**Hand-over after the visit to the regional civil protection service**

The service is tendering for a quadcopter with a stabilised day and night camera, to search for missing people and to watch floods and fires. The framework covers about 150 craft a year, spread over many stations with volunteer crews.

- **Lift:** 1.5 kg of payload. Their other payloads take the camera's place under the belly, on plates with four M3 thumb screws at 108 mm across by 80 mm along.
- **Mass:** at most 6 kg ready to fly with battery and camera, as crews carry it on foot.
- **Flight:** at least 20 minutes of hover with the camera. It must hold its place in a 10 m/s wind with the full payload.
- **Start and landing:** from a vehicle platform 1.1 m square, with the turning propellers inside its edges. It must stand touchdown at 1.5 m/s on firm ground.
- **Transport:** the airframe goes into a drawer 520 x 320 x 220 mm inside. Propellers, camera and other loose items have a drawer of their own.
- **View:** visible and thermal pictures from the horizon to straight down in hover, and 130° to either side of the nose. The picture stays level when the craft banks 30°.
- **Handling:** one person makes it ready with no more than one hand tool. Battery and payload are changed without any.
- **Weather:** light rain and dust.
- **Radio:** their ground stations use 868 MHz for control and 2.4 GHz for video.
- **Repair:** the tender asks that the service's own technicians can change a broken rotor arm with ordinary hand tools.

We and our regular suppliers can mould plastics and rubber, cast, forge, machine, extrude, weld, print, cut and fold sheet, rout panels, wind springs, coat metal and assemble circuit boards. None of us works carbon fibre, so it can come only in catalogue parts.

## Design

**What lift, landing and drawer ask**

I budget 4.7 kg ready to fly: 2.3 kg of airframe, 1.85 kg of battery and 0.55 kg of camera unit. Without carbon fibre, my sum of the pieces comes nearer 5.3 kg, so I size with that. I also add the 1.5 kg payload on top of the camera, which gives 6.8 kg, or 67 N.

Landing is the hardest case. If the craft stops from 1.5 m/s within 7 mm, the force is 6.8 x 1.5² / (2 x 0.007) = 1,090 N, or about 270 N a foot if all four share it. The stopping distance is an assumption to be tested.

**Rotors for the platform**

The rotor axes stand 568 mm apart across and 560 mm along. Propellers of 390 mm sweep 958 mm, which leaves 71 mm to each edge of the platform. Propellers of 457 mm would need less power, but would leave only 37 mm.

With 5.3 kg each rotor lifts 13 N. On a disc of 0.119 m² that takes 87 W ideally, and about 158 W at 55% overall efficiency. Four rotors and the electronics draw some 30 A at 22.2 V. Using 85% of a 16 Ah pack gives 13.6 / 30 h = 27 minutes.

Each motor turns at up to 8,000 rpm for 30 N. Four give 120 N, or 1.8 times the laden weight. At full thrust each draws 27 A, which at 420 rpm/V means 27 x 9.55 / 420 = 0.61 N m against a peak of 0.7. Laden hover needs 16.7 / 30 of that, or 0.34 N m, against 0.4 rated.

**Arms on two levels**

Rigid arms would make the airframe over 600 mm long. Plug-in arms would pack well, but put four sets of motor contacts into rain and grit at every set-up. I fold the arms instead.

In one plane, front and rear arms would meet when folded. Side by side they need another 27.5 mm a side (half a 30 mm root block plus half a 25 mm tube), which makes 329 mm with the inner pivots kept where they are. So I use three decks at 40 mm pitch, with the front arms in the lower gap and the rear arms in the upper. Folded, they lie over each other, and the airframe measures 274 x 464 x 186 mm from payload pillars to antenna tip.

The price is that the rear rotors sit 40 mm higher. With four like legs the craft would stand about 4° nose up, and a level touchdown would meet the ground with the front feet first. Two feet could then take 545 N each, twice my sum, so the rear legs are 40 mm longer, though that makes a second kind of spare leg. Either kind fits any arm, and swapped legs would stand the craft askew, so a painted stripe must mark the rear legs and their arms. The model doesn't have it yet.

**The battery uses the height**

The two levels leave 78.5 mm between lower and top plate. The 76 x 190 x 64 mm pack slides in from the tail, through a slot in the middle plate, on a nylon tray. On the roof it would take the place of power board and autopilot. A larger pack won't fit this bay. The door has captive thumb screws.

**Hinges that carry a landing**

The arm is a 25 x 1 mm tube of 6061-T6. At the mouth of its root block, a landing gives 270 N x 223 mm = 60 N m. Over a section modulus of 435 mm³ that is 139 MPa. A 20 x 1 tube would see 223 MPa, too near its yield. The 30 N of rotor thrust gives only 17 MPa.

The tube is bonded and pinned into a milled block, which turns between two decks on stainless bushes with 0.2 mm of end play. A lug on the block meets a stud when the arm is open, and a sprung button in the lug enters a reamed hole in the outer deck, open or folded. The decks are 1.5 mm 7075-T6, hard anodised because the arms turn on them. I estimate 380 MPa in them at landing, a thin margin that needs a drop test.

**Legs that draw off**

A rear leg hangs through the level of the front arm, so it must go before the arms fold. Each leg is two bent 7075 plates round a rubber foot. Two half rings seat it on the tube, and two buttons hold it. Pressing both lets it slide down. By my estimate a leg buckles if a full landing load comes with a quarter as much sideways, and the longer rear ones sooner. Rubber grips harder than that, and the craft could tip over with turning propellers. Thicker leg plates are needed, and thicker decks: that sideways quarter, 247 mm below a rear arm, adds 17 N m to the arm's 60 and takes the decks from 380 to about 490 MPa, roughly where 7075-T6 yields. Their sizes are still to be worked out, with the tube's, for the rubber's full grip and the new mass.

**Holding the picture level**

Three direct-drive motors turn yaw, roll and pitch. Gears would bring backlash into the picture. For 100°/s within 0.05 s, the 0.43 kg behind the yaw axis, at a 50 mm radius of gyration, needs 0.04 N m against 0.1 rated. I estimate its centre of mass 20 mm behind the axis, so a 30° bank adds 0.43 x 9.81 x 0.5 x 0.02 = 0.04 N m. Roll moves 0.31 kg at about 45 mm and needs 0.02 N m against 0.1. Pitch moves 0.18 kg at about 30 mm and needs 0.006 N m against 0.05. A stainless idler housing opposite the pitch drive balances the head about the roll axis.

Each drive has two 6 x 13 x 5 bearings in a turned carrier and a magnetic encoder behind. The leads pass through 4 mm bores in the shafts. Hardened pins stop each axis 5° beyond the controller's range, so the leads only twist, and I need no slip ring. Twelve rubber balls keep rotor vibration from the camera. Four thumb screws and one plug release the unit from M3 pillars at 108 x 80 mm, which take the other payloads too.

**Current, leads and rain**

The pack's plug carries 75 A, and 150 A at peak, against 45 A in laden hover and 4 x 27 = 108 A at full thrust. The 40 A speed controllers sit outside the side walls, in the open air between the decks. Motor leads run inside the tubes, with a slack loop at each hinge.

Power board and autopilot lie on the roof under a nylon cover on a foam gasket. The radios are cased units in the open behind a tail mast. The satellite receiver and both stub antennas sit at its top. The receiver's compass is only some 50 mm above the battery leads, so their effect on it must be tested. They are drawn 12 mm apart, and must first be twisted together to weaken their field.

A landing camera looks down from under the tail. Its 30° lens sees past the gimbal, and a metre to each side from 3.7 m up. It follows a lit mark that comes in the box. The mark lies 79 mm behind the platform's middle, where the lens comes down, and the craft lands facing the platform's front. A payload that reaches further back than the gimbal would hide the mark, so I must ask the service how far back theirs reach.

**Making 150 a year**

Decks, leg plates and motor mounts are laser cut, and the deck holes that locate something are reamed. Walls and panels are routed from 1.5 mm phenolic laminate. Posts, blocks and collars are milled from bar, with threads made in jigs, and round pieces are turned. Tray, cover, shelf and camera shell are printed in PA12, as their shapes would each need a mould. Only the foot, 600 a year, gets a simple rubber mould. Motors, propellers, radios, camera modules, bearings and fasteners are bought.

**Building and repairing it**

Arms are bonded on the bench with their pins in place, so that pod and leg collar stay square. The decks then go up from below, each with its posts, dowels and arms. Electronics, legs, camera unit and pack follow, and the propellers come last.

To change an arm, a technician unplugs the motor leads, lifts off the motor to free the lamp from its lead, takes out two M4 screws with their bushes, presses the lock, slides the block off its stop stud and draws it out of the open side.

**Against the brief**

- **Payload:** 1.5 kg on the given pattern, met at 1.8 times thrust to weight, or 120 / (7.5 x 9.81) = 1.6 if the craft grows to 6 kg.
- **Mass:** met so far, at an estimated 5.35 kg, though over my own 4.7 kg budget. The thicker leg plates and decks may add 0.65 kg at most. It must be weighed with them.
- **Hover:** 27 minutes calculated, or 27 / (6 / 5.3)^1.5 = 22 at the full 6 kg, to be tested.
- **Wind:** to be tested.
- **Platform:** met in size, 958 x 950 mm. Landing within 71 mm of the middle is to be tested, by night too. The satellite receiver can stray a metre, so the landing camera must bring the craft in by the lit mark.
- **Touchdown:** not met with these legs and decks; to be tested with the new ones. Decks, sideways load on the legs and the roll bearings are the weak places. The load on those bearings must be worked out before release, as thicker legs and decks don't relieve them.
- **Drawer:** met, 464 x 274 x 186 mm.
- **View:** met but for the front legs, with 150° to either side, 85° of roll, and straight down in level hover. Braking nose up, the camera falls short of straight down by the tilt. The front legs stand in the picture about 49° off the nose, and the rear ones about 138°. May crews turn the craft to see past them, or is it worth the mass of legs that swing up?
- **Handling:** met. Propellers need one hex key; battery, legs and payload need none. Threadlocker takes hours to harden, and a propeller flown sooner may come off, so wedge-locking washers hold the propellers' screws instead.
- **Rain and dust:** to be tested. The cover sheds rain but has no sealing class.
- **Radio:** bands met, with antennas for 868 MHz and 2.4 GHz, range to be tested.
- **Arm repair:** met, with hex keys of 1.5, 2 and 2.5 mm.

One trap remains on the ground. The roll axis is a bare 75 mm up, and the head is 73 mm wide to each side, so it must be level before power goes off. The gimbal's controller levels it when the motors stop, and the crew must not pull the plug sooner. That leans on volunteers' care, so it stays open: the new legs must also be long enough to keep a tilted head well off the ground.

The model that follows still lacks the longer legs and the thicker leg plates and decks, and I won't release it without them.

design.py (build123d, millimetres) builds the pieces and their assembly, and ends with product, the parts list, where each made piece names the folder of its shop programs. Its other words: bodies: what moves as one, the first standing still; joins: how the copies of a body hold; joints: a tree, each at 0 in the pose drawn; stops: copies that meet at the end of a range; springs: their two ends; cables: drawn only; order: each copy with the way it comes from, and how far; show: about six seconds of the product at work; yearly: how many are made in a year; spec: the ratings, loads, sizes and flows of such a product; drives: what moves each axis; tools: tool points with their payload; balances: it walks, flies, swims or balances. Part 1 of 4:

FILE: design.py
"""Folding survey quadcopter: three decks, four arms that fold past each other, and a three-axis day and night camera."""

import math

from build123d import *


# Screws in metal are set with threadlocker, but for the captive ones and the propellers', which the pilot turns
PITCH = {2: 0.4, 2.5: 0.45, 3: 0.5, 4: 0.7}
CLEAR = {2: 2.2, 2.5: 2.7, 3: 3.2, 4: 4.3}
BUTTON_HEAD = {2.5: (4.7, 1.4, 1.5), 3: (5.7, 1.65, 2), 4: (7.6, 2.2, 2.5)}  # ISO 7380: diameter, height, key
CAP_HEAD = {2: (3.8, 2, 1.5), 3: (5.5, 3, 2.5)}  # ISO 4762
TAPPING_HEAD = {2.2: (4.2, 1.8), 2.9: (5.5, 2.4)}
PILOT = {2.2: 1.7, 2.9: 2.3}  # for tapping screws in nylon
NUT, LOCK_NUT_H = {4: (7, 3.2)}, 5  # ISO 4032: across flats, height; ISO 10511
BROACH_D, BROACH_HOLE, BROACH_KNURL, BROACH_H = 5.6, 4.2, 4.28, 1.5  # M2.5 broaching nut for laminate
CAPTIVE_KNOB, CAPTIVE_BODY, CAPTIVE_HOLE, CAPTIVE_THREAD = (12, 3, 24), (8, 5), 5.5, 5  # M3 panel screw: diameter, height and grooves of its knob; its retainer
STANDOFF_D, STANDOFF_L = 4.2, 5  # M3, self-clinching; of hardened stainless steel, to bite into the 7075 deck
DOWEL_D, DOWEL_L, DOWEL_SEAT, PIN_D, PIN_L = 2, (6, 10), 5.5, 3, 8  # ISO 2338: in posts and gimbal, and through the tubes
SUNK_HEAD_D = 8.96  # ISO 10642 M4
BOND, LEAD_IN, PLUG_FIT = 0.1, 0.4, 0.04  # play of a bonded seat, chamfer at a bore's mouth, grip of a plug

# Layout
ROTOR_X, ROTOR_Y = 284, 280
PIVOT_X, PIVOT_Y = 91, 87
ARM_ANGLE, FOLD = 45, 135
ARM = (ROTOR_X - PIVOT_X) / math.cos(math.radians(ARM_ANGLE))
CORNERS = {"front right": (1, -1), "front left": (-1, -1), "rear right": (1, 1), "rear left": (-1, 1)}
PROP_ANGLES = dict(zip(CORNERS, (-21, 25, 33, -30)))
SIDES = (1, -1)

# Decks
PLATE, PANEL, DECK = 1.5, 1.5, 40
BAY = DECK - PLATE
FLOOR_Z = -BAY / 2
BELLY_Z = FLOOR_Z - PLATE
ROOF_Z = BELLY_Z + 2 * DECK + PLATE
END_X, END_Y = 45, 92  # corners of nose and tail
EAR_END, EAR_SIDE = (98, 116), (120, 94)
PLATE_R = 2
SLOT_X, SLOT_Y = 39, -87  # the battery's way through the middle plate
POST_Y, TIE_X, TIE_Y, DOWEL_Y = 76, 42, 80.5, 87.5  # inner face of the posts, their tie screws and their dowels
PANEL_X, PANEL_SCREW_X, TONGUE_X = 40, 27.5, 24
POST_THREAD, DOOR_THREAD = 9.5, 7
WALL_X, TAB, TAB_PLAY, RELIEF_D = 42, 12, 0.2, 2.8
OUTER_TABS, INNER_TABS = (-50, 14), (-58, 20)
TRUSS_Y, TRUSS_L, TRUSS_H, TRUSS_BAR = 40, 60, 24, 7  # three windows in each wall
RISER_AT, RISER_SIZE = (57, 30), (50, 14)  # the leads come down through roof and middle plate
BELLY_WINDOW, BELLY_WINDOW_Y = (40, 66), -45  # over the gimbal's leads
DOOR, DOOR_Z, DOOR_NOTCH = (97, 66), 25, (22, 31)

# Tail mast
MAST_H, MAST_W, MAST_T = 78, 13, 6.5
MAST_Y = END_Y - PANEL - MAST_T / 2
MAST_X = END_X - MAST_W / 2
MAST_TOE, MAST_SCREWS, MAST_ARCH = 3, (20, 58), (44, 18)  # fingers reach the battery's plug through the arch
RADIO_X, RADIO_Z = 16, 38  # modem and video transmitter, in the open air behind the mast
SHELF_Z, SHELF_T, SHELF_DROP = 64, 3, 11  # above the roof
RECEIVER_D, RECEIVER_H, RECEIVER_Y, RECEIVER_SCREWS, RECEIVER_LEAD_D = 46, 12, 26, 30, 11
ANTENNA_X, ANTENNA_Y, ANTENNA_D, ANTENNA_H = 36, 9, 7, 22

# Battery bay
BATTERY, PULL_LOOP, PULL_LOOP_Z, BATTERY_LEAD_Z = (76, 190, 64), (20, 22, 1.2), 54, 39
END_PAD, END_PAD_Z, END_ROOM = (72, 30, 3), 9, 2
ROOF_PAD, ROOF_SQUEEZE, FILM_T = (30, 150, 3), 0.3, 0.5
LINER = (END_Y - SLOT_Y - PLATE_R, BATTERY[2], 0.25)
BATTERY_Y = SLOT_Y + END_ROOM + BATTERY[1] / 2
BATTERY_Z = ROOF_Z - PLATE - ROOF_PAD[2] + ROOF_SQUEEZE - FILM_T - BATTERY[2]
DOOR_Y = BATTERY_Y + BATTERY[1] / 2 + END_ROOM
TRAY_T, TRAY_RAIL, TRAY_RIB, TRAY_LEG_D, TRAY_LEGS = 1.6, 14, 6, 6.5, [(31, -80), (31, 75)]

# Electronics on the roof, under a low cover; all boards are varnished against damp
LID, LID_H, LID_CHAMFER, LID_WALL = [(30, -51), (69, 8), (69, 74.4)], 17.8, 9.5, 1.3
LID_LUGS, LID_LUG, GASKET, GASKET_ROOM = [(22, -55), (73, 45)], (8, 2.5), (3, 2), 1.4
BOARD, BOARD_Y, BOARD_LIFT = (76, 72, 1.6), 34.5, STANDOFF_L - PLATE  # power board
BOARD_HOLES = [(33, 3.5), (33, 54.5)]
SOCKET, SOCKET_PINS, SOCKET_Y = (24, 24.6, 11), 12, 72.5  # the battery's
OUTLET, OUTLET_PINS, OUTLET_Y = (15.6, 15.4, 8.2), 7.2, (39, 21)  # XT60, for the front and the rear motors
PLUG_GRIP, OUTLET_GRIP, SHROUD, PIN_HOLES = 28, 10, 0.8, (4.5, 2.7)
LAMP_SOCKET_X, VIDEO_SOCKET_X, GIMBAL_SOCKET_X, LEAD_SOCKET_Y = 23.8, 11.3, -12.5, 1  # JST GH along the board's front edge
PILOT_BOX, PILOT_Y, PILOT_PAD, PILOT_PAD_AT = (38, 38, 11), -28, (10, 10, 2), 13

# Electronics in the open
MODULE, MODULE_Y, MODULE_SCREWS, MODULE_SLOT = (22, 38, 10), -71, 28, (20, 8)  # the gimbal's controller hangs under its plate
ESC, ESC_Y, ESC_SCREWS, ESC_FLOOR = (52, 26, 11), -22, 36, 3
PAYLOAD_AT, PAYLOAD_SOCKET, PAYLOAD_FLANGE, PAYLOAD_SCREWS = (-64, -30), (16, 12, 7), (28, 3.5, 9), 22
GROMMET_WALL, GROMMET_RIM = 2, 2
LANDING_CAMERA, LANDING_LENS, LANDING_Y, LANDING_SCREWS = (36, 10, 24), (12, 14), 79, 28  # looks down behind the gimbal

# Spring buttons, one at each hinge and two at each leg
LOCK_D, LOCK_PLAY, LOCK_NOSE, LOCK_CONE, LOCK_FLANGE, LOCK_STEM = 6, 0.04, 7.2, 2.3, (7.6, 1.2), (4, 5)
LOCK_BORE, LOCK_DEPTH, LOCK_BUSH_L = 8, 13.5, 3.5
SPRING_D, SPRING_WIRE, SPRING_COILS, SPRING_FREE = 7, 0.6, 4, 12.5  # 4 N at rest, 8 N pressed
SPRING_L = LOCK_DEPTH - LOCK_BUSH_L - LOCK_FLANGE[1]
LOCK_TRAVEL = round(SPRING_L - LOCK_STEM[1], 2)

# Arm root
TUBE_D, TUBE_WALL, TUBE_L = 25, 1, 297
TUBE_FIT = TUBE_D + 0.15  # every bore that the drawn tube goes into
BLOCK_NOSE, BLOCK_TAIL, BLOCK_W, BLOCK_H, BLOCK_R = 25.5, 9.5, 30, BAY - 0.2, 1.5
BLOCK_POCKET, BLOCK_POCKET_Y, BLOCK_PIN_X = (30, 7, 6.5), 9.5, 15
TUBE_SEAT, BLOCK_BORE = 7.5, 16  # behind the pivot
TUBE_END = TUBE_L - TUBE_SEAT - ARM
PIVOT_D, PIVOT_PLAY, PIVOT_SINK, PIVOT_FLANGE, PIVOT_LIP, PIVOT_LIFT = 9, 0.04, 1.6, 14, 1.2, 0.2
LOCK_R, LOCK_ANGLE, LOCK_BOSS, LOCK_BOSS_H, LOCK_WEB = 24, 112.5, 5.5, 15, 12.5  # the angle counts from the tube, the way it folds
LUG_T, LUG_BACK, LUG_TIP, LUG_BLENDS = 5, 12, (36.5, 35), (3, 7.5)
STUD_D, STUD_H, STUD_R = 8, 5, 34.5  # stops the open arm
STOP_D, STOP_Y, STOP_THREAD = 6, 4, 6  # stops the folded arm
STOP_X = PIVOT_X - (TUBE_D + STOP_D) / 2

# Arm tip
POD_D, POD_H = 31, 31
POD_SCREW_Y, POD_THREAD, POD_SET_X, POD_PIN_X = 12, 5.5, 8.5, 2
LEAD_X, LEAD_D = -7, 9  # the motor's leads enter the tube
MOUNT_D, MOUNT_T, MOUNT_SCREW_R, MOUNT_WINDOW_R, MOUNT_WINDOW_D = 63, 3, 26, 23, 11
GUARD_R, GUARD_T, GUARD_WIRE, GUARD_SPOKES, GUARD_EAR = 46, 2, 1.6, 9, (30, 5)
MOTOR_D, MOTOR_H, MOTOR_BASE_D, MOTOR_BASE_T, MOTOR_SEAT_D = 62, 27, 48, 4, 20
MOTOR_STATOR_D, MOTOR_STACK, MOTOR_TUBE_D, MOTOR_SHAFT_D, MOTOR_CIRCLE = 55, 10, 20, 8, 25
MOTOR_Z = POD_H / 2 + GUARD_T + MOUNT_T
HUB_D, HUB_H, PROP_PILOT, PROP_SCREWS, PROP_CAP_T = 22, 5, 4, 12, 4
WEDGE_WASHER = (7, 3.4, 1.8)  # a pair, M3: outside, bore and height
BLADE = [(8.5, 13, 0, 4.4), (20, 16, 6, 4), (35, 26, 15, 3.6), (52, 36, 18, 3.3), (72, 39, 15.5, 3), (100, 35, 11.5, 2.6), (130, 28, 9, 2.1), (160, 21, 7, 1.6), (182, 14, 6.5, 1.2), (195, 6, 6, 0.8)]  # radius, chord, angle, thickness
AEROFOIL = [(-0.55, -0.1), (-0.2, 0.36), (0.2, 0.5), (0.42, 0.15), (0.45, -0.15), (0.3, -0.42), (-0.15, -0.3), (-0.55, -0.22)]  # in chords and thicknesses
LAMP_D, LAMP_H, LENS_D, LENS_T = 27, 3, 23, 1.5
LAMP_SPIGOT, LAMP_PLUG, LAMP_GROOVE, LAMP_SCREW = 12, 22.7, (21.7, 3.2), 5
LAMP_BOARD_D, LAMP_BOARD_T, LAMP_BORE, LAMP_ROOM = 20, 1, 16, 3

LEG_DROP, LEG_T, LEG_RAIL, LEG_R = 196, 2, 4, 1
FOOT_X, FOOT_D, FOOT_T, FOOT_TIP_D, SLEEVE_D = -24, 22, 5, 14, 8
AXIS_Z = LEG_DROP + FOOT_D / 2  # the front arms' height above the ground
RING_X, RING_W, RING_T, RING_TOP, RING_BOTTOM = (-55.5, -81), 28.5, 5, -4, -18.5  # half rings, which the tube lies in
RING_SEAT, RING_SCREW_Z, RING_THREAD = TUBE_D + 0.06, -15.2, 6.7
COLLAR_L, COLLAR_PLAY, COLLAR_BOTTOM, LEG_LOCK_Z = 11, 0.1, -23.3, -17.8  # the leg clips on this
COLLAR_X, COLLAR_W = RING_X[0] - (RING_T + COLLAR_L) / 2 - COLLAR_PLAY, RING_W - 2 * COLLAR_PLAY
LEG_TOP, LEG_TOP_Z = (-57, -89), 14.5  # where the outer and the inner edge point to
LEG_WINDOWS = [((7.5, 7.5), (-11, -11)), ((-27.5, -19), (-35.5, -22)), ((-41, -27.5), (-79.5, -68.5)), ((-85.5, -74.5), (-158, -156))]  # heights of the corners: top and bottom, each outer and inner
REAR_WINDOW = ((-164, -162), (-198, -196))  # the rear legs are longer by a deck, and have one window more
LEG_BENDS, LEG_BEND_R = (-46, -178), 8

# Damped mount
YAW_Y, DAMPER_X, DAMPER_Y = -30, 54, 40
PILLAR_H, PILLAR_AF, PILLAR_STUD, PILLAR_HOLE = 15, 5.5, 6, 9
BALL_D, BALL_H, BALL_NECK, BALL_LIP, BALL_R, DISC_D = 11, 10, 5, 7.5, 9.5, 30
GIMBAL_FRAME, GIMBAL_BAR, GIMBAL_SPOKE = (76, 58, 3), 7, 26
DISC_Z = BELLY_Z - PILLAR_H
FLOAT_Z = DISC_Z + BALL_H

# Gimbal drives, along z from the carrier's back
LARGE, SMALL = 38, 30  # yaw and roll, pitch
BEARING_BORE, BEARING_D, BEARING_W, BEARING_STEP, RACES = 6, 13, 5, 11.6, (8.2, 8.6)  # 686
FLANGE_T, RECESS_D, RECESS_H, BEARING_GAP = 5, 21, 2.7, 1
BEARING_Z = (RECESS_H, RECESS_H + BEARING_W + BEARING_GAP)
TUBE_TOP = BEARING_Z[1] + BEARING_W
STATOR_BORE, STATOR_SHOULDER, STATOR_Z, STACK, WINDING, STATOR_LESS = 15, 16.5, 6.5, 6, 1.2, 6
AIR_GAP, BELL_WALL, BELL_GAP, BELL_T = 0.3, 1.1, 0.4, 2.6
DRIVE_L = TUBE_TOP + BELL_GAP + BELL_T
SHAFT_BORE, SHAFT_SHOULDER, SHAFT_HEAD, SHAFT_LIP, SHAFT_END = 4, 7.6, 9, 1, 0.3
SHAFT_DISC, SHAFT_STEP, SHAFT_MOUTH = 25.5, 23.5, SHAFT_BORE + 0.5
JOURNAL, BEARING_SEAT = BEARING_BORE - 0.02, BEARING_D + 0.02
CLIP_GROOVE, CLIP_SLOT, CLIP_T = 5.7, 0.8, 0.7  # DIN 471
MAGNET_D, MAGNET_H = 10, 1.5
BACK_CIRCLE, FRONT_CIRCLE, PHASE_R, PHASE_D = 25, 19, 9.4, 2
PHASE_SLOT_R, PHASE_SLOT = 10, (4.8, 2.2)  # in the encoder board
ENCODER_T, ENCODER_HOLE, ENCODER_SOCKET, COVER_T = 0.8, 4.6, (6.3, -1, 3), 1  # the socket's place and height, on the board's back

# Gimbal links, from the point where the three axes cross
GIMBAL_Z, CAMERA_TILT = -132, 15
YAW_RANGE, ROLL_RANGE, PITCH_RANGE, OVERRUN = 150, 85, 90, 5  # the end stops lie a little beyond the controller's limits
FINGER_L, FINGER_GRIP, FINGER_OUT, STOP_SCREW = 18, 3, 1.5, 3  # a hardened dowel in each link, ISO 8734, meets two screw heads on the carrier
FINGER_HOLE = DOWEL_D - 0.02  # reamed under size, so that the dowel is tight
FINGERS = {"yaw": (LARGE, 103, YAW_RANGE), "roll": (LARGE, -23, ROLL_RANGE), "pitch": (SMALL, 0, PITCH_RANGE)}  # the drive, the dowel's angle on it in mid range, and that range
NECK_Z = FLOAT_Z - ENCODER_T - DRIVE_L
LINK_FLANGE_D, LINK_FLANGE_T, DUCT_D, PRINT_PLAY = 26, 3.5, 4.2, 0.3
YOKE_BACK, YOKE_T, YOKE_BAND, YOKE_NOTCH = 45, 4, (-14, -2), 7.5
YOKE_KNEE, YOKE_ANGLE, YOKE_R = 22, 30, 4  # the arms draw in behind the knee
ROLL_HOUSING_T, ROLL_BOSS_H, ROLL_BLEND = 11, 27, 5.5
ROLL_BACK = YOKE_BACK + DRIVE_L + ENCODER_T
STALK_Y = ROLL_BACK + ROLL_HOUSING_T / 2
STALK_D, STALK_WALL, STALK_L, STALK_SEAT, STALK_SPARE, STALK_PIN = 8, 1, 58, 8.03, 1, (5, 4)  # its sockets are a little deeper; a cross pin's distance from each end, and its length
NECK_W, NECK_END, NECK_R, NECK_CHANNEL, NECK_NOTCH_D = 13, -24.5, 2, (5, 10.5), 5
NECK_TOP = [(30, 0), (56, -3), (STALK_Y + NECK_W / 2, -10.5)]
NECK_BOTTOM = [(-NECK_W / 2, -12.5), (14, -12.5), (35, -14.5), (STALK_Y - NECK_W / 2, NECK_END), (STALK_Y + NECK_W / 2, NECK_END)]
CRADLE_X, CRADLE_TOP, CRADLE_W, CRADLE_T, CRADLE_R = (-40, 47), 25, 26, 2, 2  # inside faces
CRADLE_SCREWS, DRIVER_D = (-31, -12, 32), 4.2
YOKE_X = CRADLE_X[1] + CRADLE_T + DRIVE_L + ENCODER_T
IDLER_L, IDLER_NECK, IDLER_GROOVES, RIB_GROOVE, IDLER_RECESS = 9.5, 13, (3, 6), (1.1, 0.6), (19, 3)
IDLER_THREAD, IDLER_SHAFT_THREAD, IDLER_FLOAT = 5.8, 7, 3.2  # the housing slides on this far, so that the encoder's socket passes into the yoke
IDLER_NECK_L = YOKE_X - IDLER_L - IDLER_FLOAT + CRADLE_X[0] - CRADLE_T

# Camera
SHELL, SHELL_BACK, SHELL_PLAY, LENS_Z = 1.6, 17.5, 0.8, -8
THERMAL_X, THERMAL_Z, THERMAL_W, THERMAL_BOTTOM, THERMAL_FRONT, THERMAL_LENS_D = -20, -4, 34, -24, -19, 17
ZOOM_X, ZOOM_D, ZOOM_FRONT, BARREL_D, BARREL_FRONT = 15, 38, -14, 30, -24
SENSOR_X, SENSOR_W, SENSOR_BOTTOM, SENSOR_FRONT = 31.5, 25, 5, -8
HOOD_D, HOOD_L, HOOD_SPIGOT, HOOD_FIT, HOOD_BORE, GLASS_D, GLASS_T = 29, 8, 5, 26.6, 24, 26, 1.5
BACK_SCREWS = [(-33.5, -20.5), (-6.5, -20.5), (-33.5, 14), (-6.5, 14), (40.5, 21.5), (22.5, 21.5)]
THERMAL_CORE, ZOOM_BLOCK, SENSOR_BOX = (24, 22, 24), (24, 29, 24), (15, 20, 7)
CORE_SCREWS, SENSOR_SCREWS, SENSOR_Z = 16, 9, 10.8
ZOOM_LENS, CONVERTER, CONVERTER_Z, CORE_LEAD_Y = (22, 43.5), (14, 10, 4), 15, 5
SEAL_CORD, SEAL_GROOVE, SEAL_COLLAR = 1.5, (19.3, 2.1), (23, 3.6)  # O-ring round the thermal lens

UP = (Align.CENTER, Align.CENTER, Align.MIN)
DOWN = (Align.CENTER, Align.CENTER, Align.MAX)
CUT = Mode.SUBTRACT


def both(points):
    """Each point and its twin on the left."""
    return [(side * x, *rest) for x, *rest in points for side in SIDES]


def polar(radius, angle):
    return radius * math.cos(math.radians(angle)), radius * math.sin(math.radians(angle))


def square_of(circle):
    """Four places on a circle, on the diagonals."""
    return [polar(circle / 2, 45 + 90 * k) for k in range(4)]


def facing(origin, normal):
    return Plane(origin=origin, z_dir=normal).location


def holes(d, places):
    with Locations(*places):
        Circle(d / 2, mode=CUT)


def lead_in(d):
    """Chamfers the mouth of a bore under each present location."""
    Cone(d / 2, d / 2 + LEAD_IN, LEAD_IN, align=DOWN, mode=CUT)


def tapped(d, depth):
    """A blind thread under each present location, drilled two pitches deeper."""
    Cylinder(d / 2, depth, align=DOWN, mode=CUT)
    Cylinder((d - PITCH[d]) / 2, depth + 2 * PITCH[d], align=DOWN, mode=CUT)


def turned(outline):
    """Revolves (diameter, z) corners about z."""
    with BuildSketch(Plane.XZ) as section:
        Polygon(*[(d / 2, z) for d, z in outline], align=None)
    revolve(section.sketch, Axis.Z)


# ---------------------------------------------------------------- body

def lock_place(sx, sy, fold=0):
    """Where the lock's button comes through the outer plate."""
    dx, dy = polar(LOCK_R, ARM_ANGLE - LOCK_ANGLE - fold)
    return sx * (PIVOT_X + dx), sy * (PIVOT_Y + dy)


def studs(sy):
    return both([(PIVOT_X, sy * (PIVOT_Y - STUD_R))])


def stop_posts(sy):
    return both([(STOP_X, -sy * STOP_Y)])


def hinge_holes(sy):
    """In the lower or the top plate: pivots, stops, and a hole for the lock at each end of the fold."""
    holes(PIVOT_D, both([(PIVOT_X, sy * PIVOT_Y)]))
    holes(LOCK_D, [lock_place(sx, sy, fold) for sx in SIDES for fold in (0, FOLD)])
    holes(CLEAR[4], studs(sy))
    holes(CLEAR[3], stop_posts(sy))


def ear(sy):
    return [(END_X, sy * END_Y), (EAR_END[0], sy * EAR_END[1]), (EAR_SIDE[0], sy * EAR_SIDE[1])]


def deck_outline(right):
    Polygon(*right, *[(-x, y) for x, y in reversed(right)], align=None)


def tab_slots(rows):
    with Locations(*both([(WALL_X + PANEL / 2, y) for y in rows])):
        SlotOverall(TAB + PANEL + 2 * TAB_PLAY, PANEL + TAB_PLAY, rotation=90, mode=CUT)


def risers():
    with Locations(*both([RISER_AT])):
        SlotOverall(*RISER_SIZE, rotation=90, mode=CUT)


TIES = both([(TIE_X, -TIE_Y), (TIE_X, TIE_Y)])
DOWELS = both([(TIE_X, -DOWEL_Y), (TIE_X, DOWEL_Y)])
PILLARS = both([(DAMPER_X, YAW_Y - DAMPER_Y), (DAMPER_X, YAW_Y + DAMPER_Y)])
PAYLOAD_HOLES = [(PAYLOAD_AT[0], PAYLOAD_AT[1] + s * PAYLOAD_SCREWS / 2) for s in SIDES]
LANDING_HOLES = both([(LANDING_SCREWS / 2, LANDING_Y)])
MAST_HOLES = both([(RADIO_X, RADIO_Z + s * MODULE_SCREWS / 2) for s in SIDES])
DOOR_SCREWS = both([(TIE_X, 0), (TIE_X, DECK)])


def make_lower_plate():
    with BuildPart() as plate:
        with BuildSketch() as flat:
            deck_outline([*ear(-1), (END_X, END_Y)])
            fillet(flat.vertices(), PLATE_R)
            hinge_holes(-1)
            holes(CLEAR[3], TIES + PILLARS + both(TRAY_LEGS))
            holes(DOWEL_D, DOWELS)
            holes(CLEAR[2], PAYLOAD_HOLES + LANDING_HOLES)
            with Locations(PAYLOAD_AT):
                RectangleRounded(PAYLOAD_SOCKET[2] + LEAD_IN + BOND, PAYLOAD_SOCKET[0] + LEAD_IN + BOND, LEAD_IN, mode=CUT)
            with Locations((0, BELLY_WINDOW_Y)):
                RectangleRounded(*BELLY_WINDOW, 8, mode=CUT)
            tab_slots(OUTER_TABS)
        extrude(amount=PLATE)
    return plate.part


def make_middle_plate():
    waist = (EAR_SIDE[0] - (EAR_SIDE[0] - END_X) * EAR_SIDE[1] / (EAR_SIDE[1] + END_Y), 0)
    with BuildPart() as plate:
        with BuildSketch() as flat:
            deck_outline([*ear(-1), waist, *reversed(ear(1)), (SLOT_X, END_Y), (SLOT_X, SLOT_Y)])
            fillet(flat.vertices(), PLATE_R)
            holes(PIVOT_D, both([(PIVOT_X, -PIVOT_Y), (PIVOT_X, PIVOT_Y)]))
            holes(CLEAR[3], TIES + stop_posts(-1) + stop_posts(1))
            holes(DOWEL_D, DOWELS)
            tab_slots([s * y for y in INNER_TABS for s in SIDES])
            risers()
        extrude(amount=PLATE)
    return plate.part


def make_top_plate():
    with BuildPart() as plate:
        with BuildSketch() as flat:
            deck_outline([(END_X, -END_Y), *reversed(ear(1))])
            fillet(flat.vertices(), PLATE_R)
            hinge_holes(1)
            holes(CLEAR[3], TIES)
            holes(DOWEL_D, DOWELS)
            holes(STANDOFF_D, both(BOARD_HOLES + LID_LUGS))
            tab_slots([-y for y in OUTER_TABS])
            risers()
        extrude(amount=PLATE)
    return plate.part


def make_side_wall():
    """Bonded to the outer plate as its rib, and tabbed dry into the middle one; the upper walls are the lower ones turned over."""
    tabs = [(y, -1) for y in OUTER_TABS] + [(y, 1) for y in INNER_TABS]
    end, rise = TRUSS_L / 2, TRUSS_H / 2
    with BuildPart() as wall:
        with BuildSketch():
            with Locations((0, -TAB_PLAY / 2)):
                Rectangle(2 * POST_Y - 2 * TAB_PLAY, BAY - TAB_PLAY)
            with Locations(*[(y, s * BAY / 2) for y, s in tabs]):
                Rectangle(TAB, 2 * PLATE - TAB_PLAY)
            with Locations(*[(y + k * (TAB + RELIEF_D) / 2, s * BAY / 2 - TAB_PLAY * (s > 0)) for y, s in tabs for k in SIDES]):
                Circle(RELIEF_D / 2, mode=CUT)
            with BuildSketch(mode=CUT) as windows:
                with Locations((TRUSS_Y, 0)):
                    Polygon((0, rise), (TRUSS_BAR - end, -rise), (end - TRUSS_BAR, -rise), align=None)
                    for s in SIDES:
                        Polygon(*[(s * end, -rise), (s * end, rise), (s * TRUSS_BAR, rise)][::s], align=None)
                fillet(windows.vertices(), PANEL)
            holes(BROACH_HOLE, [(ESC_Y + s * ESC_SCREWS / 2, 0) for s in SIDES])
        extrude(amount=PANEL)
    return wall.part


def make_nose_panel():
    with BuildPart() as panel:
        with BuildSketch():
            Rectangle(2 * PANEL_X - TAB_PLAY, BAY - TAB_PLAY)
            holes(CLEAR[2.5], both([(PANEL_SCREW_X, 0)]))
        extrude(amount=PANEL)
    return panel.part


def make_battery_door():
    """Stands off the tail on four pillars; the battery's leads and loop pass its notch."""
    with BuildPart() as door:
        with BuildSketch() as flat:
            Rectangle(*DOOR)
            with Locations((0, DOOR[1] / 2)):
                Rectangle(DOOR_NOTCH[0], 2 * DOOR_NOTCH[1], mode=CUT)
            fillet(flat.vertices(), 2 * PLATE_R)
            holes(CAPTIVE_HOLE, [(x, z - DOOR_Z) for x, z in DOOR_SCREWS])
        extrude(amount=PANEL)
    return door.part


def make_mast_panel():
    with BuildPart() as panel:
        with BuildSketch():
            Rectangle(2 * END_X, MAST_H, align=(Align.CENTER, Align.MIN))
            RectangleRounded(MAST_ARCH[0], 2 * MAST_ARCH[1], 2 * PLATE_R, mode=CUT)
            holes(CLEAR[3], both([(MAST_X, z) for z in MAST_SCREWS]))
            holes(CLEAR[2.5], MAST_HOLES)
        extrude(amount=PANEL)
    return panel.part


def post_holes(lower, row):
    """Lower posts are tapped from both ends; the tie screw passes through the upper ones. A dowel beside it keeps each end square."""
    with Locations(*[facing((0, row * (DOWEL_Y - TIE_Y), s * BAY / 2), (0, 0, s)) for s in SIDES]):
        Cylinder(DOWEL_D / 2, DOWEL_SEAT, align=DOWN, mode=CUT)
    if lower:
        with Locations(*[facing((0, 0, s * BAY / 2), (0, 0, s)) for s in SIDES]):
            tapped(3, POST_THREAD)
    else:
        Cylinder(CLEAR[3] / 2, BAY, mode=CUT)


def nose_post(lower):
    """A bright corner with a tongue behind the panel, about its tie screw."""
    corners = [(END_X, -END_Y), (END_X, -POST_Y), (SLOT_X, -POST_Y), (SLOT_X, SLOT_Y), (TONGUE_X, SLOT_Y), (TONGUE_X, PANEL - END_Y), (PANEL_X, PANEL - END_Y), (PANEL_X, -END_Y)]
    with BuildPart() as post:
        with BuildSketch() as flat:
            Polygon(*[(x - TIE_X, y + TIE_Y) for x, y in corners], align=None)
            fillet(flat.vertices().group_by(Axis.X)[-1].sort_by(Axis.Y)[0], PLATE_R)
        extrude(amount=BAY / 2, both=True)
        post_holes(lower, -1)
        with Locations(facing((PANEL_SCREW_X - TIE_X, TIE_Y - END_Y, 0), (0, -1, 0))):
            Cylinder(2.5 / 2, END_Y - POST_Y, align=DOWN, mode=CUT)
    return post.part


def tail_post(lower):
    with BuildPart() as post:
        with Locations((0, POST_Y - TIE_Y, 0)):
            Box(END_X - SLOT_X, END_Y - POST_Y, BAY, align=(Align.CENTER, Align.MIN, Align.CENTER))
        post_holes(lower, 1)
        with Locations(facing((0, END_Y - TIE_Y, 0), (0, 1, 0))):
            tapped(3, DOOR_THREAD)
    return post.part


def make_lower_nose_post():
    return nose_post(True)


def make_upper_nose_post():
    return nose_post(False)


def make_lower_tail_post():
    return tail_post(True)


def make_upper_tail_post():
    return tail_post(False)


def mast_post(side):
    """The rear tie screw clamps its toe down on the tail post."""
    with BuildPart() as post:
        Box(MAST_W, MAST_T, MAST_H, align=UP)
        Box(MAST_W, MAST_Y - POST_Y, MAST_TOE, align=(Align.CENTER, Align.MAX, Align.MIN))
        with Locations((side * (TIE_X - MAST_X), TIE_Y - MAST_Y, 0)):
            Cylinder(CLEAR[3] / 2, MAST_TOE, align=UP, mode=CUT)
        with Locations((side * (TIE_X - MAST_X), DOWEL_Y - MAST_Y, 0)):
            Cylinder(DOWEL_D / 2, DOWEL_SEAT, align=UP, mode=CUT)
        with Locations(*[facing((0, 0, z), (0, 1, 0)) for z in MAST_SCREWS]):
            Cylinder(3 / 2, MAST_T, mode=CUT)
    return post.part


def make_right_mast_post():
    return mast_post(1)


def make_left_mast_post():
    return mast_post(-1)


def make_receiver_shelf():
    """Hangs behind the top of the mast; its deck's underside is z = 0."""
    with BuildPart() as shelf:
        with BuildSketch() as deck:
            deck_outline([(END_X, 0), (END_X, SHELF_T), (ANTENNA_X + SHELF_T, 2 * ANTENNA_Y)])
            with Locations((0, RECEIVER_Y)):
                Circle(RECEIVER_D / 2)
            fillet(deck.vertices().filter_by(lambda v: v.Y > 1), 4)
            holes(CLEAR[4], both([(ANTENNA_X, ANTENNA_Y)]))
            holes(CLEAR[2.5], both([(RECEIVER_SCREWS / 2, RECEIVER_Y)]))
            holes(RECEIVER_LEAD_D, [(0, RECEIVER_Y)])
        extrude(amount=SHELF_T)
        Box(2 * END_X, SHELF_T, SHELF_DROP, align=(Align.CENTER, Align.MIN, Align.MAX))
        with Locations(*both([(RADIO_X, 0, RADIO_Z - SHELF_Z)])):
            Box(MODULE[0] + 1, 2 * SHELF_T, MODULE[1] + 1, mode=CUT)  # round the radios
        with BuildSketch(Plane.YZ):
            Polygon((0, 0), (0, -SHELF_DROP), (SHELF_T, -SHELF_DROP), (RECEIVER_Y - RECEIVER_LEAD_D / 2 - 1, -1), (RECEIVER_Y - RECEIVER_LEAD_D / 2 - 1, 0), align=None)
        extrude(amount=SHELF_T / 2, both=True)
        with Locations(*[facing((s * MAST_X, 0, MAST_SCREWS[1] - SHELF_Z), (0, -1, 0)) for s in SIDES]):
            Cylinder(CLEAR[3] / 2, SHELF_T, align=DOWN, mode=CUT)
    return shelf.part


def make_battery_tray():
    """Two ribbed rails that the pack slides in on. The floor is z = 0."""
    top, length = BATTERY_Z - FLOOR_Z, BATTERY[1] - END_ROOM
    with BuildPart() as tray:
        with BuildSketch(Plane.XY.offset(top)), Locations((0, BATTERY_Y)):
            RectangleRounded(BATTERY[0], length, 3)
            with GridLocations(1, (length - TRAY_RAIL) / 2, 1, 2):
                RectangleRounded(BATTERY[0] - 2 * TRAY_RAIL, (length - 3 * TRAY_RAIL) / 2, 6, mode=CUT)
        extrude(amount=-TRAY_T)
        with Locations(*both([(TRAY_LEGS[0][0], BATTERY_Y, top)])):
            Box(TRAY_T, length, TRAY_RIB, align=DOWN)
        chamfer(tray.edges().group_by(Axis.Z)[-1].sort_by(Axis.Y)[-1], LEAD_IN)
        with Locations(*both(TRAY_LEGS)):
            Cylinder(TRAY_LEG_D / 2, top, align=UP)
            Cylinder(PILOT[2.9] / 2, top - TRAY_T, align=UP, mode=CUT)
    return tray.part


def make_electronics_cover():
    """Presses its rim into the gasket until its lugs meet their standoffs. The roof is z = 0."""
    with BuildPart() as cover:
        with BuildSketch(Plane.XY.offset(GASKET_ROOM)):
            deck_outline(LID)
        extrude(amount=LID_H - GASKET_ROOM)
        chamfer(cover.edges().group_by(Axis.Z)[-1].filter_by(Axis.X, reverse=True), LID_CHAMFER)
        offset(amount=-LID_WALL, openings=cover.faces().sort_by(Axis.Z)[0], kind=Kind.INTERSECTION)
        with BuildSketch(Plane.XY.offset(BOARD_LIFT)):
            with Locations(*both(LID_LUGS)):
                RectangleRounded(LID_LUG[0] + 1, LID_LUG[0] + 1, 1)
            holes(CLEAR[3] + PRINT_PLAY, both(LID_LUGS))
        extrude(amount=LID_LUG[1])
        with Locations((0, LID[-1][1], BOARD_LIFT + BOARD[2] + SOCKET[2] / 2)):
            Box(SOCKET[0] + 2 * PRINT_PLAY, 3 * LID_WALL, SOCKET[2] + 2 * PRINT_PLAY, mode=CUT)  # the battery's plug fills this
    return cover.part


def make_cover_gasket():
    with BuildSketch() as rim:
        deck_outline(LID)
    with BuildPart() as gasket:
        with BuildSketch():
            offset(rim.sketch, (GASKET[0] - LID_WALL) / 2)
            offset(rim.sketch, -(GASKET[0] + LID_WALL) / 2, mode=CUT)
        extrude(amount=GASKET[1])
    return gasket.part


INLET_Y, OUTLET_X = SOCKET_Y - SOCKET[1] - BOARD_Y, BOARD[0] / 2 - OUTLET[1]


def power_board_blank():
    with BuildPart() as board:
        with BuildSketch():
            RectangleRounded(*BOARD[:2], 2)
            holes(CLEAR[3], both([(x, y - BOARD_Y) for x, y in BOARD_HOLES]))
        extrude(amount=BOARD[2])
    return board.part


def make_power_board():
    with BuildPart() as board:
        add(power_board_blank())
        with Locations(*both([(SOCKET_PINS / 2, INLET_Y)])):
            Hole(PIN_HOLES[0] / 2)
        with Locations(*both([(OUTLET_X, y - BOARD_Y + s * OUTLET_PINS / 2) for y in OUTLET_Y for s in SIDES])):
            Hole(PIN_HOLES[1] / 2)
    return board.part


def pad(size):
    with BuildPart() as foam:
        with BuildSketch():
            RectangleRounded(*size[:2], 2)
        extrude(amount=size[2])
    return foam.part


def make_end_pad():
    return pad(END_PAD)


def make_roof_pad():
    return pad(ROOF_PAD)


def make_slip_film():
    """Faces the roof pad, so that the pack slides under it."""
    return pad((*ROOF_PAD[:2], FILM_T))


def make_bay_liner():
    """Keeps the pack's side off the posts and the middle plate."""
    return pad(LINER)


def make_autopilot_pad():
    return pad(PILOT_PAD)


# ---------------------------------------------------------------- arms

def block_plan():
    with BuildSketch() as plan, Locations(((BLOCK_NOSE - BLOCK_TAIL) / 2, 0)):
        RectangleRounded(BLOCK_NOSE + BLOCK_TAIL, BLOCK_W, BLOCK_R)
    return plan.sketch


def lug_plan(side, finger=True, notch=True):
    """The block's foot. Its lug points at the stop stud while the arm is open: a boss for the lock, and a low finger that meets the stud."""
    x, y = polar(LOCK_R, LOCK_ANGLE - FOLD)
    edge, back = y - LOCK_BOSS, LUG_BACK if finger else y - LOCK_BOSS + LOCK_WEB
    corners = [(0, back, 0), (0, edge, 0), (x + LOCK_BOSS, edge, LOCK_BOSS)]
    if finger:
        corners += [(x + LOCK_BOSS, STUD_D / 2, LUG_BLENDS[0] * notch), (LUG_TIP[0], STUD_D / 2, 0.5), (LUG_TIP[1], back, BLOCK_R)]
    else:
        corners += [(x + LOCK_BOSS, back, LOCK_BOSS)]
    places = [Vector(u, side * v).rotate(Axis.Z, side * FOLD) for u, v, _ in corners]
    with BuildSketch() as plan:
        Polygon(*places[::side], align=None)
        for place, (_, _, radius) in zip(places, corners):
            if radius:
                fillet(plan.vertices().sort_by_distance(place)[0], radius)
        add(block_plan())
        if notch:
            roots = (-BLOCK_TAIL, BLOCK_TAIL - back * math.sqrt(2)), (LOCK_BOSS, BLOCK_W / 2)
            fillet([plan.vertices().sort_by_distance((u, side * v, 0))[0] for u, v in roots], LUG_BLENDS[1])
    return plan.sketch


BLOCK_POCKETS = [((BLOCK_NOSE - BLOCK_TAIL) / 2, s * BLOCK_POCKET_Y) for s in SIDES]


def root_block(side):
    """Turns about z, with its lug on the outer plate. The lock's button springs out of the lug into that plate, open or folded."""
    with BuildPart() as block:
        for plan, height in ((block_plan(), BLOCK_H), (lug_plan(side, finger=False), LOCK_BOSS_H), (lug_plan(side), LUG_T)):
            extrude(Pos(Z=FLOOR_Z) * plan, amount=height, dir=(0, 0, 1))
        with Locations(facing((BLOCK_NOSE, 0, 0), (1, 0, 0))):
            Cylinder(TUBE_FIT / 2, BLOCK_NOSE + TUBE_SEAT, align=DOWN, mode=CUT)
            Cylinder(BLOCK_BORE / 2, BLOCK_NOSE + BLOCK_TAIL, align=DOWN, mode=CUT)
            lead_in(TUBE_FIT)
        with BuildSketch(Plane.XY.offset(FLOOR_Z), Plane.XY.offset(FLOOR_Z + BLOCK_H)), Locations(*BLOCK_POCKETS):
            RectangleRounded(*BLOCK_POCKET[:2], 3)
        extrude(amount=BLOCK_POCKET[2], both=True, mode=CUT)
        Cylinder(4 / 2, BAY, mode=CUT)
        with Locations(*[facing((0, 0, s * BAY / 2), (0, 0, s)) for s in SIDES]):
            Cylinder(PIVOT_D / 2, PIVOT_SINK, align=DOWN, mode=CUT)
        with Locations((BLOCK_PIN_X, 0, 0)):
            Cylinder(PIN_D / 2, BAY, align=UP, mode=CUT)
        with Locations((*polar(LOCK_R, side * LOCK_ANGLE), FLOOR_Z)):
            Cylinder(LOCK_BORE / 2, LOCK_DEPTH, align=UP, mode=CUT)
    return block.part


def make_right_root_block():
    return root_block(1)


def make_left_root_block():
    return root_block(-1)


PIVOT_L = PIVOT_LIFT + PLATE + PIVOT_SINK


def make_pivot_bush():
    """Screwed to the block, it turns in the plate; z = 0 is under its flange."""
    shank, sink = PIVOT_D - PIVOT_PLAY, (SUNK_HEAD_D - CLEAR[4]) / 2
    with BuildPart() as bush:
        turned([(CLEAR[4], -PIVOT_L), (shank - 0.6, -PIVOT_L), (shank, 0.3 - PIVOT_L), (shank, 0), (PIVOT_FLANGE, 0), (PIVOT_FLANGE, PIVOT_LIP - 0.3),
                (PIVOT_FLANGE - 0.6, PIVOT_LIP), (SUNK_HEAD_D, PIVOT_LIP), (CLEAR[4], PIVOT_LIP - sink)])
    return bush.part


def make_lock_button():
    """A finger presses it flush, and its cone then slides under the plate. Its flange meets the bush at z = 0, and its stem ends its travel."""
    nose, (flange, thick), (stem, length) = LOCK_D - LOCK_PLAY, LOCK_FLANGE, LOCK_STEM
    with BuildPart() as button:
        turned([(0, -thick - length), (stem - 0.6, -thick - length), (stem, 0.3 - thick - length), (stem, -thick), (flange, -thick), (flange, 0),
                (nose, 0), (nose, LOCK_NOSE - LOCK_CONE), (nose - 2 * LOCK_CONE, LOCK_NOSE), (0, LOCK_NOSE)])
    return button.part


def make_lock_bush():
    outside = LOCK_BORE - LOCK_PLAY
    with BuildPart() as bush:
        turned([(LOCK_D, 0), (outside - 0.6, 0), (outside, 0.3), (outside, LOCK_BUSH_L), (LOCK_D, LOCK_BUSH_L)])
    return bush.part


def make_lock_spring():
    return make_ring(SPRING_D, SPRING_D - 2 * SPRING_WIRE, SPRING_L)


def make_stop_stud():
    with BuildPart() as stud:
        turned([(4, 0), (STUD_D, 0), (STUD_D, STUD_H - LEAD_IN), (STUD_D - 2 * LEAD_IN, STUD_H), (4, STUD_H)])
    return stud.part


def make_stop_post():
    """Also keeps the plates apart at the waist."""
    with BuildPart() as post:
        Cylinder(STOP_D / 2, BAY)
        with Locations(*[facing((0, 0, s * BAY / 2), (0, 0, s)) for s in SIDES]):
            tapped(3, STOP_THREAD)
    return post.part


TUBE_HOLES = [(-ARM, CLEAR[4]), (BLOCK_PIN_X - ARM, PIN_D)]  # through both walls
TUBE_TOP_HOLES = [(COLLAR_X, PIN_D), (LEAD_X, LEAD_D), (POD_PIN_X, PIN_D), (POD_SET_X, CLEAR[3])]


def make_arm_tube():
    """Along x, with the rotor's axis at the origin. Pins set block, collar and pod square on it while their glue cures."""
    with BuildPart() as tube:
        with BuildSketch(Plane.YZ.offset(TUBE_END)):
            Circle(TUBE_D / 2)
            Circle(TUBE_D / 2 - TUBE_WALL, mode=CUT)
        extrude(amount=-TUBE_L)
        for x, d in TUBE_HOLES:
            with Locations((x, 0, 0)):
                Hole(d / 2)
        for x, d in TUBE_TOP_HOLES:
            with Locations((x, 0, 0)):
                Cylinder(d / 2, TUBE_D, align=UP, mode=CUT)
    return tube.part


def pod_blank():
    with BuildPart() as blank:
        Cylinder(POD_D / 2, POD_H)
        chamfer(blank.edges().filter_by(GeomType.CIRCLE), 0.4)
    return blank.part


def make_pod():
    with BuildPart() as pod:
        add(pod_blank())
        Cylinder(TUBE_FIT / 2, 2 * POD_D, rotation=(0, 90, 0), mode=CUT)
        with Locations(facing((-POD_D / 2, 0, 0), (-1, 0, 0))):
            lead_in(TUBE_FIT)
        for x, d in ((LEAD_X, LEAD_D), (POD_PIN_X, PIN_D), (POD_SET_X, 3)):
            with Locations((x, 0, 0)):
                Cylinder(d / 2, POD_H, align=UP, mode=CUT)
        with Locations(*[(0, s * POD_SCREW_Y, POD_H / 2) for s in SIDES]):
            tapped(4, POD_THREAD)
    return pod.part


POD_SCREWS = [(0, s * POD_SCREW_Y) for s in SIDES]


def lead_slot():
    with Locations((LEAD_X - 2.5, 0)):
        SlotCenterToCenter(5, LEAD_D - 1, mode=CUT)


def make_guard_plate():
    """Carries the motor plate; half a ring of spokes fends off what the motor would strike."""
    with BuildPart() as plate:
        with BuildSketch() as flat:
            Circle(GUARD_R)
            Circle(GUARD_R - GUARD_WIRE, mode=CUT)
            with Locations((-GUARD_WIRE / 2, 0)):
                Rectangle(2 * GUARD_R, 3 * GUARD_R, align=(Align.MIN, Align.CENTER), mode=Mode.INTERSECT)
            with PolarLocations(0, GUARD_SPOKES, -90, 180, endpoint=True):
                Rectangle(GUARD_R - GUARD_WIRE / 2, GUARD_WIRE, align=(Align.MIN, Align.CENTER))
            Circle(MOUNT_D / 2 + 0.5)
            with Locations(*[polar(GUARD_EAR[0], s * 135) for s in SIDES]):
                Circle(GUARD_EAR[1])
            fillet(flat.vertices().filter_by(lambda v: math.hypot(v.X, v.Y) < GUARD_R - GUARD_WIRE / 2), 1.4)
            holes(CLEAR[4], POD_SCREWS)
            holes(CLEAR[3], [(POD_SET_X, 0), *square_of(2 * MOUNT_SCREW_R)])
            holes(BUTTON_HEAD[3][0] + 0.5, square_of(MOTOR_CIRCLE))
            lead_slot()
        extrude(amount=GUARD_T)
    return plate.part


def make_motor_plate():
    with BuildPart() as plate:
        with BuildSketch():
            Circle(MOUNT_D / 2)
            holes(CLEAR[3], square_of(MOTOR_CIRCLE))
            holes(3, square_of(2 * MOUNT_SCREW_R))
            holes(BUTTON_HEAD[4][0] + 0.4, POD_SCREWS)
            holes(MOUNT_WINDOW_D, [polar(MOUNT_WINDOW_R, 90 * k + s * 18) for k in range(4) for s in SIDES])
            lead_slot()
        extrude(amount=MOUNT_T)
    return plate.part


def make_propeller_cap():
    with BuildPart() as cap:
        with BuildSketch():
            Circle(MOTOR_SEAT_D / 2)
            holes(CLEAR[3], both([(PROP_SCREWS / 2, 0)]))
        extrude(amount=PROP_CAP_T)
    return cap.part


LAMP_SEAT = LAMP_H - LENS_T - LAMP_ROOM - LAMP_BOARD_T


def make_lamp_bezel():
    """Plugs the tube's end, which lies at z = 0; the pod's set screw bears in its groove."""
    plug, room, (floor, width) = LAMP_PLUG, LAMP_BOARD_D + 2 * BOND, LAMP_GROOVE
    groove = [(d, POD_SET_X - TUBE_END + s * width / 2) for d, s in ((plug, -1), (floor, -1), (floor, 1), (plug, 1))]
    with BuildPart() as bezel:
        turned([(LAMP_BORE, -LAMP_SPIGOT), (plug - 1, -LAMP_SPIGOT), (plug, 0.5 - LAMP_SPIGOT), *groove, (plug, 0), (LAMP_D, 0), (LAMP_D, LAMP_H - 0.6), (LAMP_D - 1.2, LAMP_H),
                (LENS_D + 2 * BOND, LAMP_H), (LENS_D + 2 * BOND, LAMP_H - LENS_T), (room, LAMP_H - LENS_T), (room, LAMP_SEAT), (LAMP_BORE, LAMP_SEAT)])
    return bezel.part


def disc(d, height):
    with BuildPart() as part:
        Cylinder(d / 2, height, align=UP)
    return part.part


def make_lamp_lens():
    return disc(LENS_D, LENS_T)


def make_lamp_board():
    return disc(LAMP_BOARD_D, LAMP_BOARD_T)


# ---------------------------------------------------------------- legs

def ring_outline():
    with BuildSketch() as outline:
        with Locations((0, (RING_TOP + RING_BOTTOM) / 2)):
            Rectangle(RING_W, RING_TOP - RING_BOTTOM)
        Circle(RING_SEAT / 2, mode=CUT)
        fillet(outline.vertices(), LEAD_IN)
    return outline.sketch


def make_leg_ring():
    """Along z. It keeps the leg's plates apart, and carries the tube."""
    with BuildPart() as ring:
        extrude(ring_outline(), amount=RING_T / 2, both=True)
        with Locations(*[facing((s * RING_W / 2, RING_SCREW_Z, 0), (s, 0, 0)) for s in SIDES]):
            tapped(2.5, RING_THREAD)
    return ring.part


def make_leg_collar():
    """Along x, fast on the tube. The leg's plates slide up its flats, and its two buttons spring into them."""
    with BuildPart() as collar:
        with Locations((0, 0, COLLAR_BOTTOM)):
            Box(COLLAR_L, COLLAR_W, LEG_TOP_Z - COLLAR_BOTTOM, align=UP)
        chamfer(collar.edges().filter_by(Axis.X).group_by(Axis.Z)[0], 2 * LEAD_IN)
        with Locations(facing((-COLLAR_L / 2, 0, 0), (-1, 0, 0))):
            Cylinder(TUBE_FIT / 2, COLLAR_L, align=DOWN, mode=CUT)
            lead_in(TUBE_FIT)
        Cylinder(PIN_D / 2, LEG_TOP_Z, align=UP, mode=CUT)
        with Locations(*[facing((0, s * COLLAR_W / 2, LEG_LOCK_Z), (0, s, 0)) for s in SIDES]):
            Cylinder(LOCK_BORE / 2, LOCK_DEPTH, align=DOWN, mode=CUT)
    return collar.part


LEG_SLANT = math.degrees(math.atan2((RING_W - FOOT_T) / 2, LEG_BENDS[0] - LEG_BENDS[1]))

def leg_side(unfold=lambda z: z, more=0):
    """The leg seen from the side: a ladder with slanted rungs. For the flat blank, unfold gives the heights anew."""
    drop = LEG_DROP + more
    def edge(inner, z, inset=0):
        way = 1 if inner else -1
        tip = FOOT_X - way * FOOT_TIP_D / 2
        return LEG_TOP[inner] + (tip - LEG_TOP[inner]) * (LEG_TOP_Z - z) / (LEG_TOP_Z + drop) + way * inset, unfold(z)

    foot = (FOOT_X, unfold(-drop))
    with BuildSketch() as side:
        Polygon((RING_X[0] + 3.5, LEG_TOP_Z), edge(True, LEG_TOP_Z), (RING_X[1] - 3.5, RING_BOTTOM), edge(True, RING_BOTTOM - 5),
                edge(True, -drop), edge(False, -drop), edge(False, RING_BOTTOM), align=None)
        fillet(side.vertices().filter_by(lambda v: v.Y > RING_BOTTOM - 1 and (v.Y > 0 or v.X < RING_X[1])), LEG_R)
        with Locations(foot):
            Circle(FOOT_TIP_D / 2)
        with BuildSketch(mode=CUT) as windows:
            for top, bottom in LEG_WINDOWS + [REAR_WINDOW] * (more > 0):
                Polygon(edge(False, top[0], LEG_RAIL), edge(True, top[1], LEG_RAIL), edge(True, bottom[1], LEG_RAIL), edge(False, bottom[0], LEG_RAIL), align=None)
            fillet(windows.vertices(), LEG_R)
        holes(CLEAR[2.5], [(x, RING_SCREW_Z) for x in RING_X])
        holes(LOCK_D, [(COLLAR_X, LEG_LOCK_Z)])
        holes(CLEAR[4], [foot])
    return side.sketch


def leg_plate(side, more=0):
    """In the arm's coordinates: upright on the rings, slanting in, and upright again on the foot."""
    outline = Plane.XZ * leg_side(more=more)
    upper, lower = side * (RING_W + LEG_T) / 2, side * (FOOT_T + LEG_T) / 2
    with BuildPart() as plate:
        with BuildSketch(Plane.YZ):
            with BuildLine():
                FilletPolyline((upper, LEG_TOP_Z + 1), (upper, LEG_BENDS[0]), (lower, LEG_BENDS[1] - more), (lower, -AXIS_Z - more), radius=LEG_BEND_R + LEG_T / 2)
            trace(line_width=LEG_T)
        extrude(amount=ARM / 2, both=True)
        extrude(outline, amount=RING_W, both=True, mode=Mode.INTERSECT)
    return plate.part


def make_left_leg_plate():
    return leg_plate(1)


def make_right_leg_plate():
    return leg_plate(-1)


def make_left_rear_leg_plate():
    return leg_plate(1, DECK)


def make_right_rear_leg_plate():
    return leg_plate(-1, DECK)


def make_foot():
    with BuildPart() as foot:
        Cylinder(FOOT_D / 2, FOOT_T)
        fillet(foot.edges().filter_by(GeomType.CIRCLE), 2)
        Hole(SLEEVE_D / 2)
    return foot.part


# ---------------------------------------------------------------- gimbal

def ball_places(x, y):
    """Three balls round a pillar, one of them facing away from the yaw axis."""
    return [polar(BALL_R, math.degrees(math.atan2(y, x)) + 120 * k) for k in range(3)]


MODULE_HOLES = both([(MODULE_SCREWS / 2, MODULE_Y - YAW_Y)])


def make_gimbal_plate():
    """Floats on the balls, and carries the yaw drive, and the controller on a tongue ahead of it."""
    corners = [(x, y - YAW_Y) for x, y in PILLARS]
    with BuildPart() as plate:
        with BuildSketch() as flat:
            RectangleRounded(*GIMBAL_FRAME[:2], 4)
            for s in SIDES:
                Rectangle(2 * math.hypot(DAMPER_X, DAMPER_Y), GIMBAL_SPOKE, rotation=s * math.degrees(math.atan2(DAMPER_Y, DAMPER_X)))
            with Locations(*corners):
                Circle(DISC_D / 2)
            Rectangle(MODULE[1], YAW_Y - MODULE_Y + MODULE[0] / 2, align=(Align.CENTER, Align.MAX))
            fillet(flat.vertices().filter_by(lambda v: abs(v.X) <= MODULE[1] / 2 or abs(v.Y) < DAMPER_Y and abs(v.X) < DAMPER_X), PANEL)
            holes(PILLAR_HOLE, corners)
            holes(BALL_NECK, [(x + dx, y + dy) for x, y in corners for dx, dy in ball_places(x, y)])
            holes(CLEAR[2], square_of(BACK_CIRCLE))
            holes(CLEAR[2.5], MODULE_HOLES)
            holes(RECESS_D - 1, [(0, 0)])
            holes(2 * PHASE_D, [(0, PHASE_R)])
            with Locations(*both([(25, 0)])):
                SlotOverall(32, 10, rotation=90, mode=CUT)
            with Locations((0, MODULE_Y - YAW_Y)):
                SlotOverall(*MODULE_SLOT, mode=CUT)
        extrude(amount=PANEL)
    return plate.part


def make_gimbal_frame():
    with BuildPart() as frame:
        with BuildSketch():
            RectangleRounded(*GIMBAL_FRAME[:2], 4)
            RectangleRounded(GIMBAL_FRAME[0] - 2 * GIMBAL_BAR, GIMBAL_FRAME[1] - 2 * GIMBAL_BAR, 3, mode=CUT)
        extrude(amount=GIMBAL_FRAME[2])
    return frame.part


def make_damper_disc():
    with BuildPart() as plate:
        with BuildSketch():
            Circle(DISC_D / 2)
            holes(CAPTIVE_HOLE, [(0, 0)])
            holes(BALL_NECK, ball_places(1, 0))
        extrude(amount=PANEL)
    return plate.part


def finger_place(axis):
    """On the drive's face, in mid range."""
    d, angle, _ = FINGERS[axis]
    return polar(d / 2 + FINGER_OUT, angle)


def stop_seats(axis):
    """Where the two stop screws stand on the carrier's rim."""
    d, angle, reach = FINGERS[axis]
    beyond = reach + OVERRUN + math.degrees(math.asin((DOWEL_D + CAP_HEAD[2][0]) / (d + 2 * FINGER_OUT)))
    return [facing((*polar(d / 2, angle + s * beyond), FLANGE_T / 2), (*polar(1, angle + s * beyond), 0)) for s in SIDES]


def stop_holes(d):
    """The large carrier has those of yaw and of roll."""
    return [seat for axis in FINGERS if FINGERS[axis][0] == d for seat in stop_seats(axis)]


def carrier(d):
    """The fixed part of a drive: bearings inside its tube, the stator outside, the encoder in its back."""
    tube, shoulder = STATOR_BORE - BOND / 2, BEARING_Z[0] + BEARING_W
    with BuildPart() as part:
        turned([(RECESS_D, 0), (d - 0.6, 0), (d, 0.3), (d, FLANGE_T - 0.3), (d - 0.6, FLANGE_T), (STATOR_SHOULDER, FLANGE_T), (STATOR_SHOULDER, STATOR_Z), (tube, STATOR_Z),
                (tube, TUBE_TOP - 0.3), (tube - 0.6, TUBE_TOP), (BEARING_SEAT + 0.6, TUBE_TOP), (BEARING_SEAT, TUBE_TOP - 0.3), (BEARING_SEAT, BEARING_Z[1]), (BEARING_STEP, BEARING_Z[1]),
                (BEARING_STEP, shoulder), (BEARING_SEAT, shoulder), (BEARING_SEAT, RECESS_H + 0.3), (BEARING_SEAT + 0.6, RECESS_H), (RECESS_D, RECESS_H)])
        with Locations(*square_of(BACK_CIRCLE)):
            Hole(2 / 2)
        with Locations((0, PHASE_R)):
            Hole(PHASE_D / 2)
        with Locations(*stop_holes(d)):
            tapped(2, STOP_SCREW + 1.5 * PITCH[2])
    return part.part


def bell(d):
    """The turning part of a drive: the magnet ring lies in its skirt. It is bonded on the shaft's step, and the next link overlaps it."""
    rim, seat, roof = FLANGE_T + BELL_GAP, d - 2 * BELL_WALL, DRIVE_L - BELL_T
    wide, narrow, step = SHAFT_DISC + BOND, SHAFT_STEP + BOND / 2, DRIVE_L - BELL_T / 2
    with BuildPart() as part:
        turned([(seat + 0.6, rim), (d, rim), (d, DRIVE_L - 0.8), (d - 1.6, DRIVE_L), (narrow, DRIVE_L), (narrow, step + 0.3), (narrow + 0.6, step), (wide, step), (wide, roof),
                (seat - 1.2, roof), (seat - 1.2, STATOR_Z + STACK), (seat, STATOR_Z + STACK), (seat, rim + 0.3)])
    return part.part


def make_large_carrier():
    return carrier(LARGE)


def make_small_carrier():
    return carrier(SMALL)


def make_large_bell():
    return bell(LARGE)


def make_small_bell():
    return bell(SMALL)
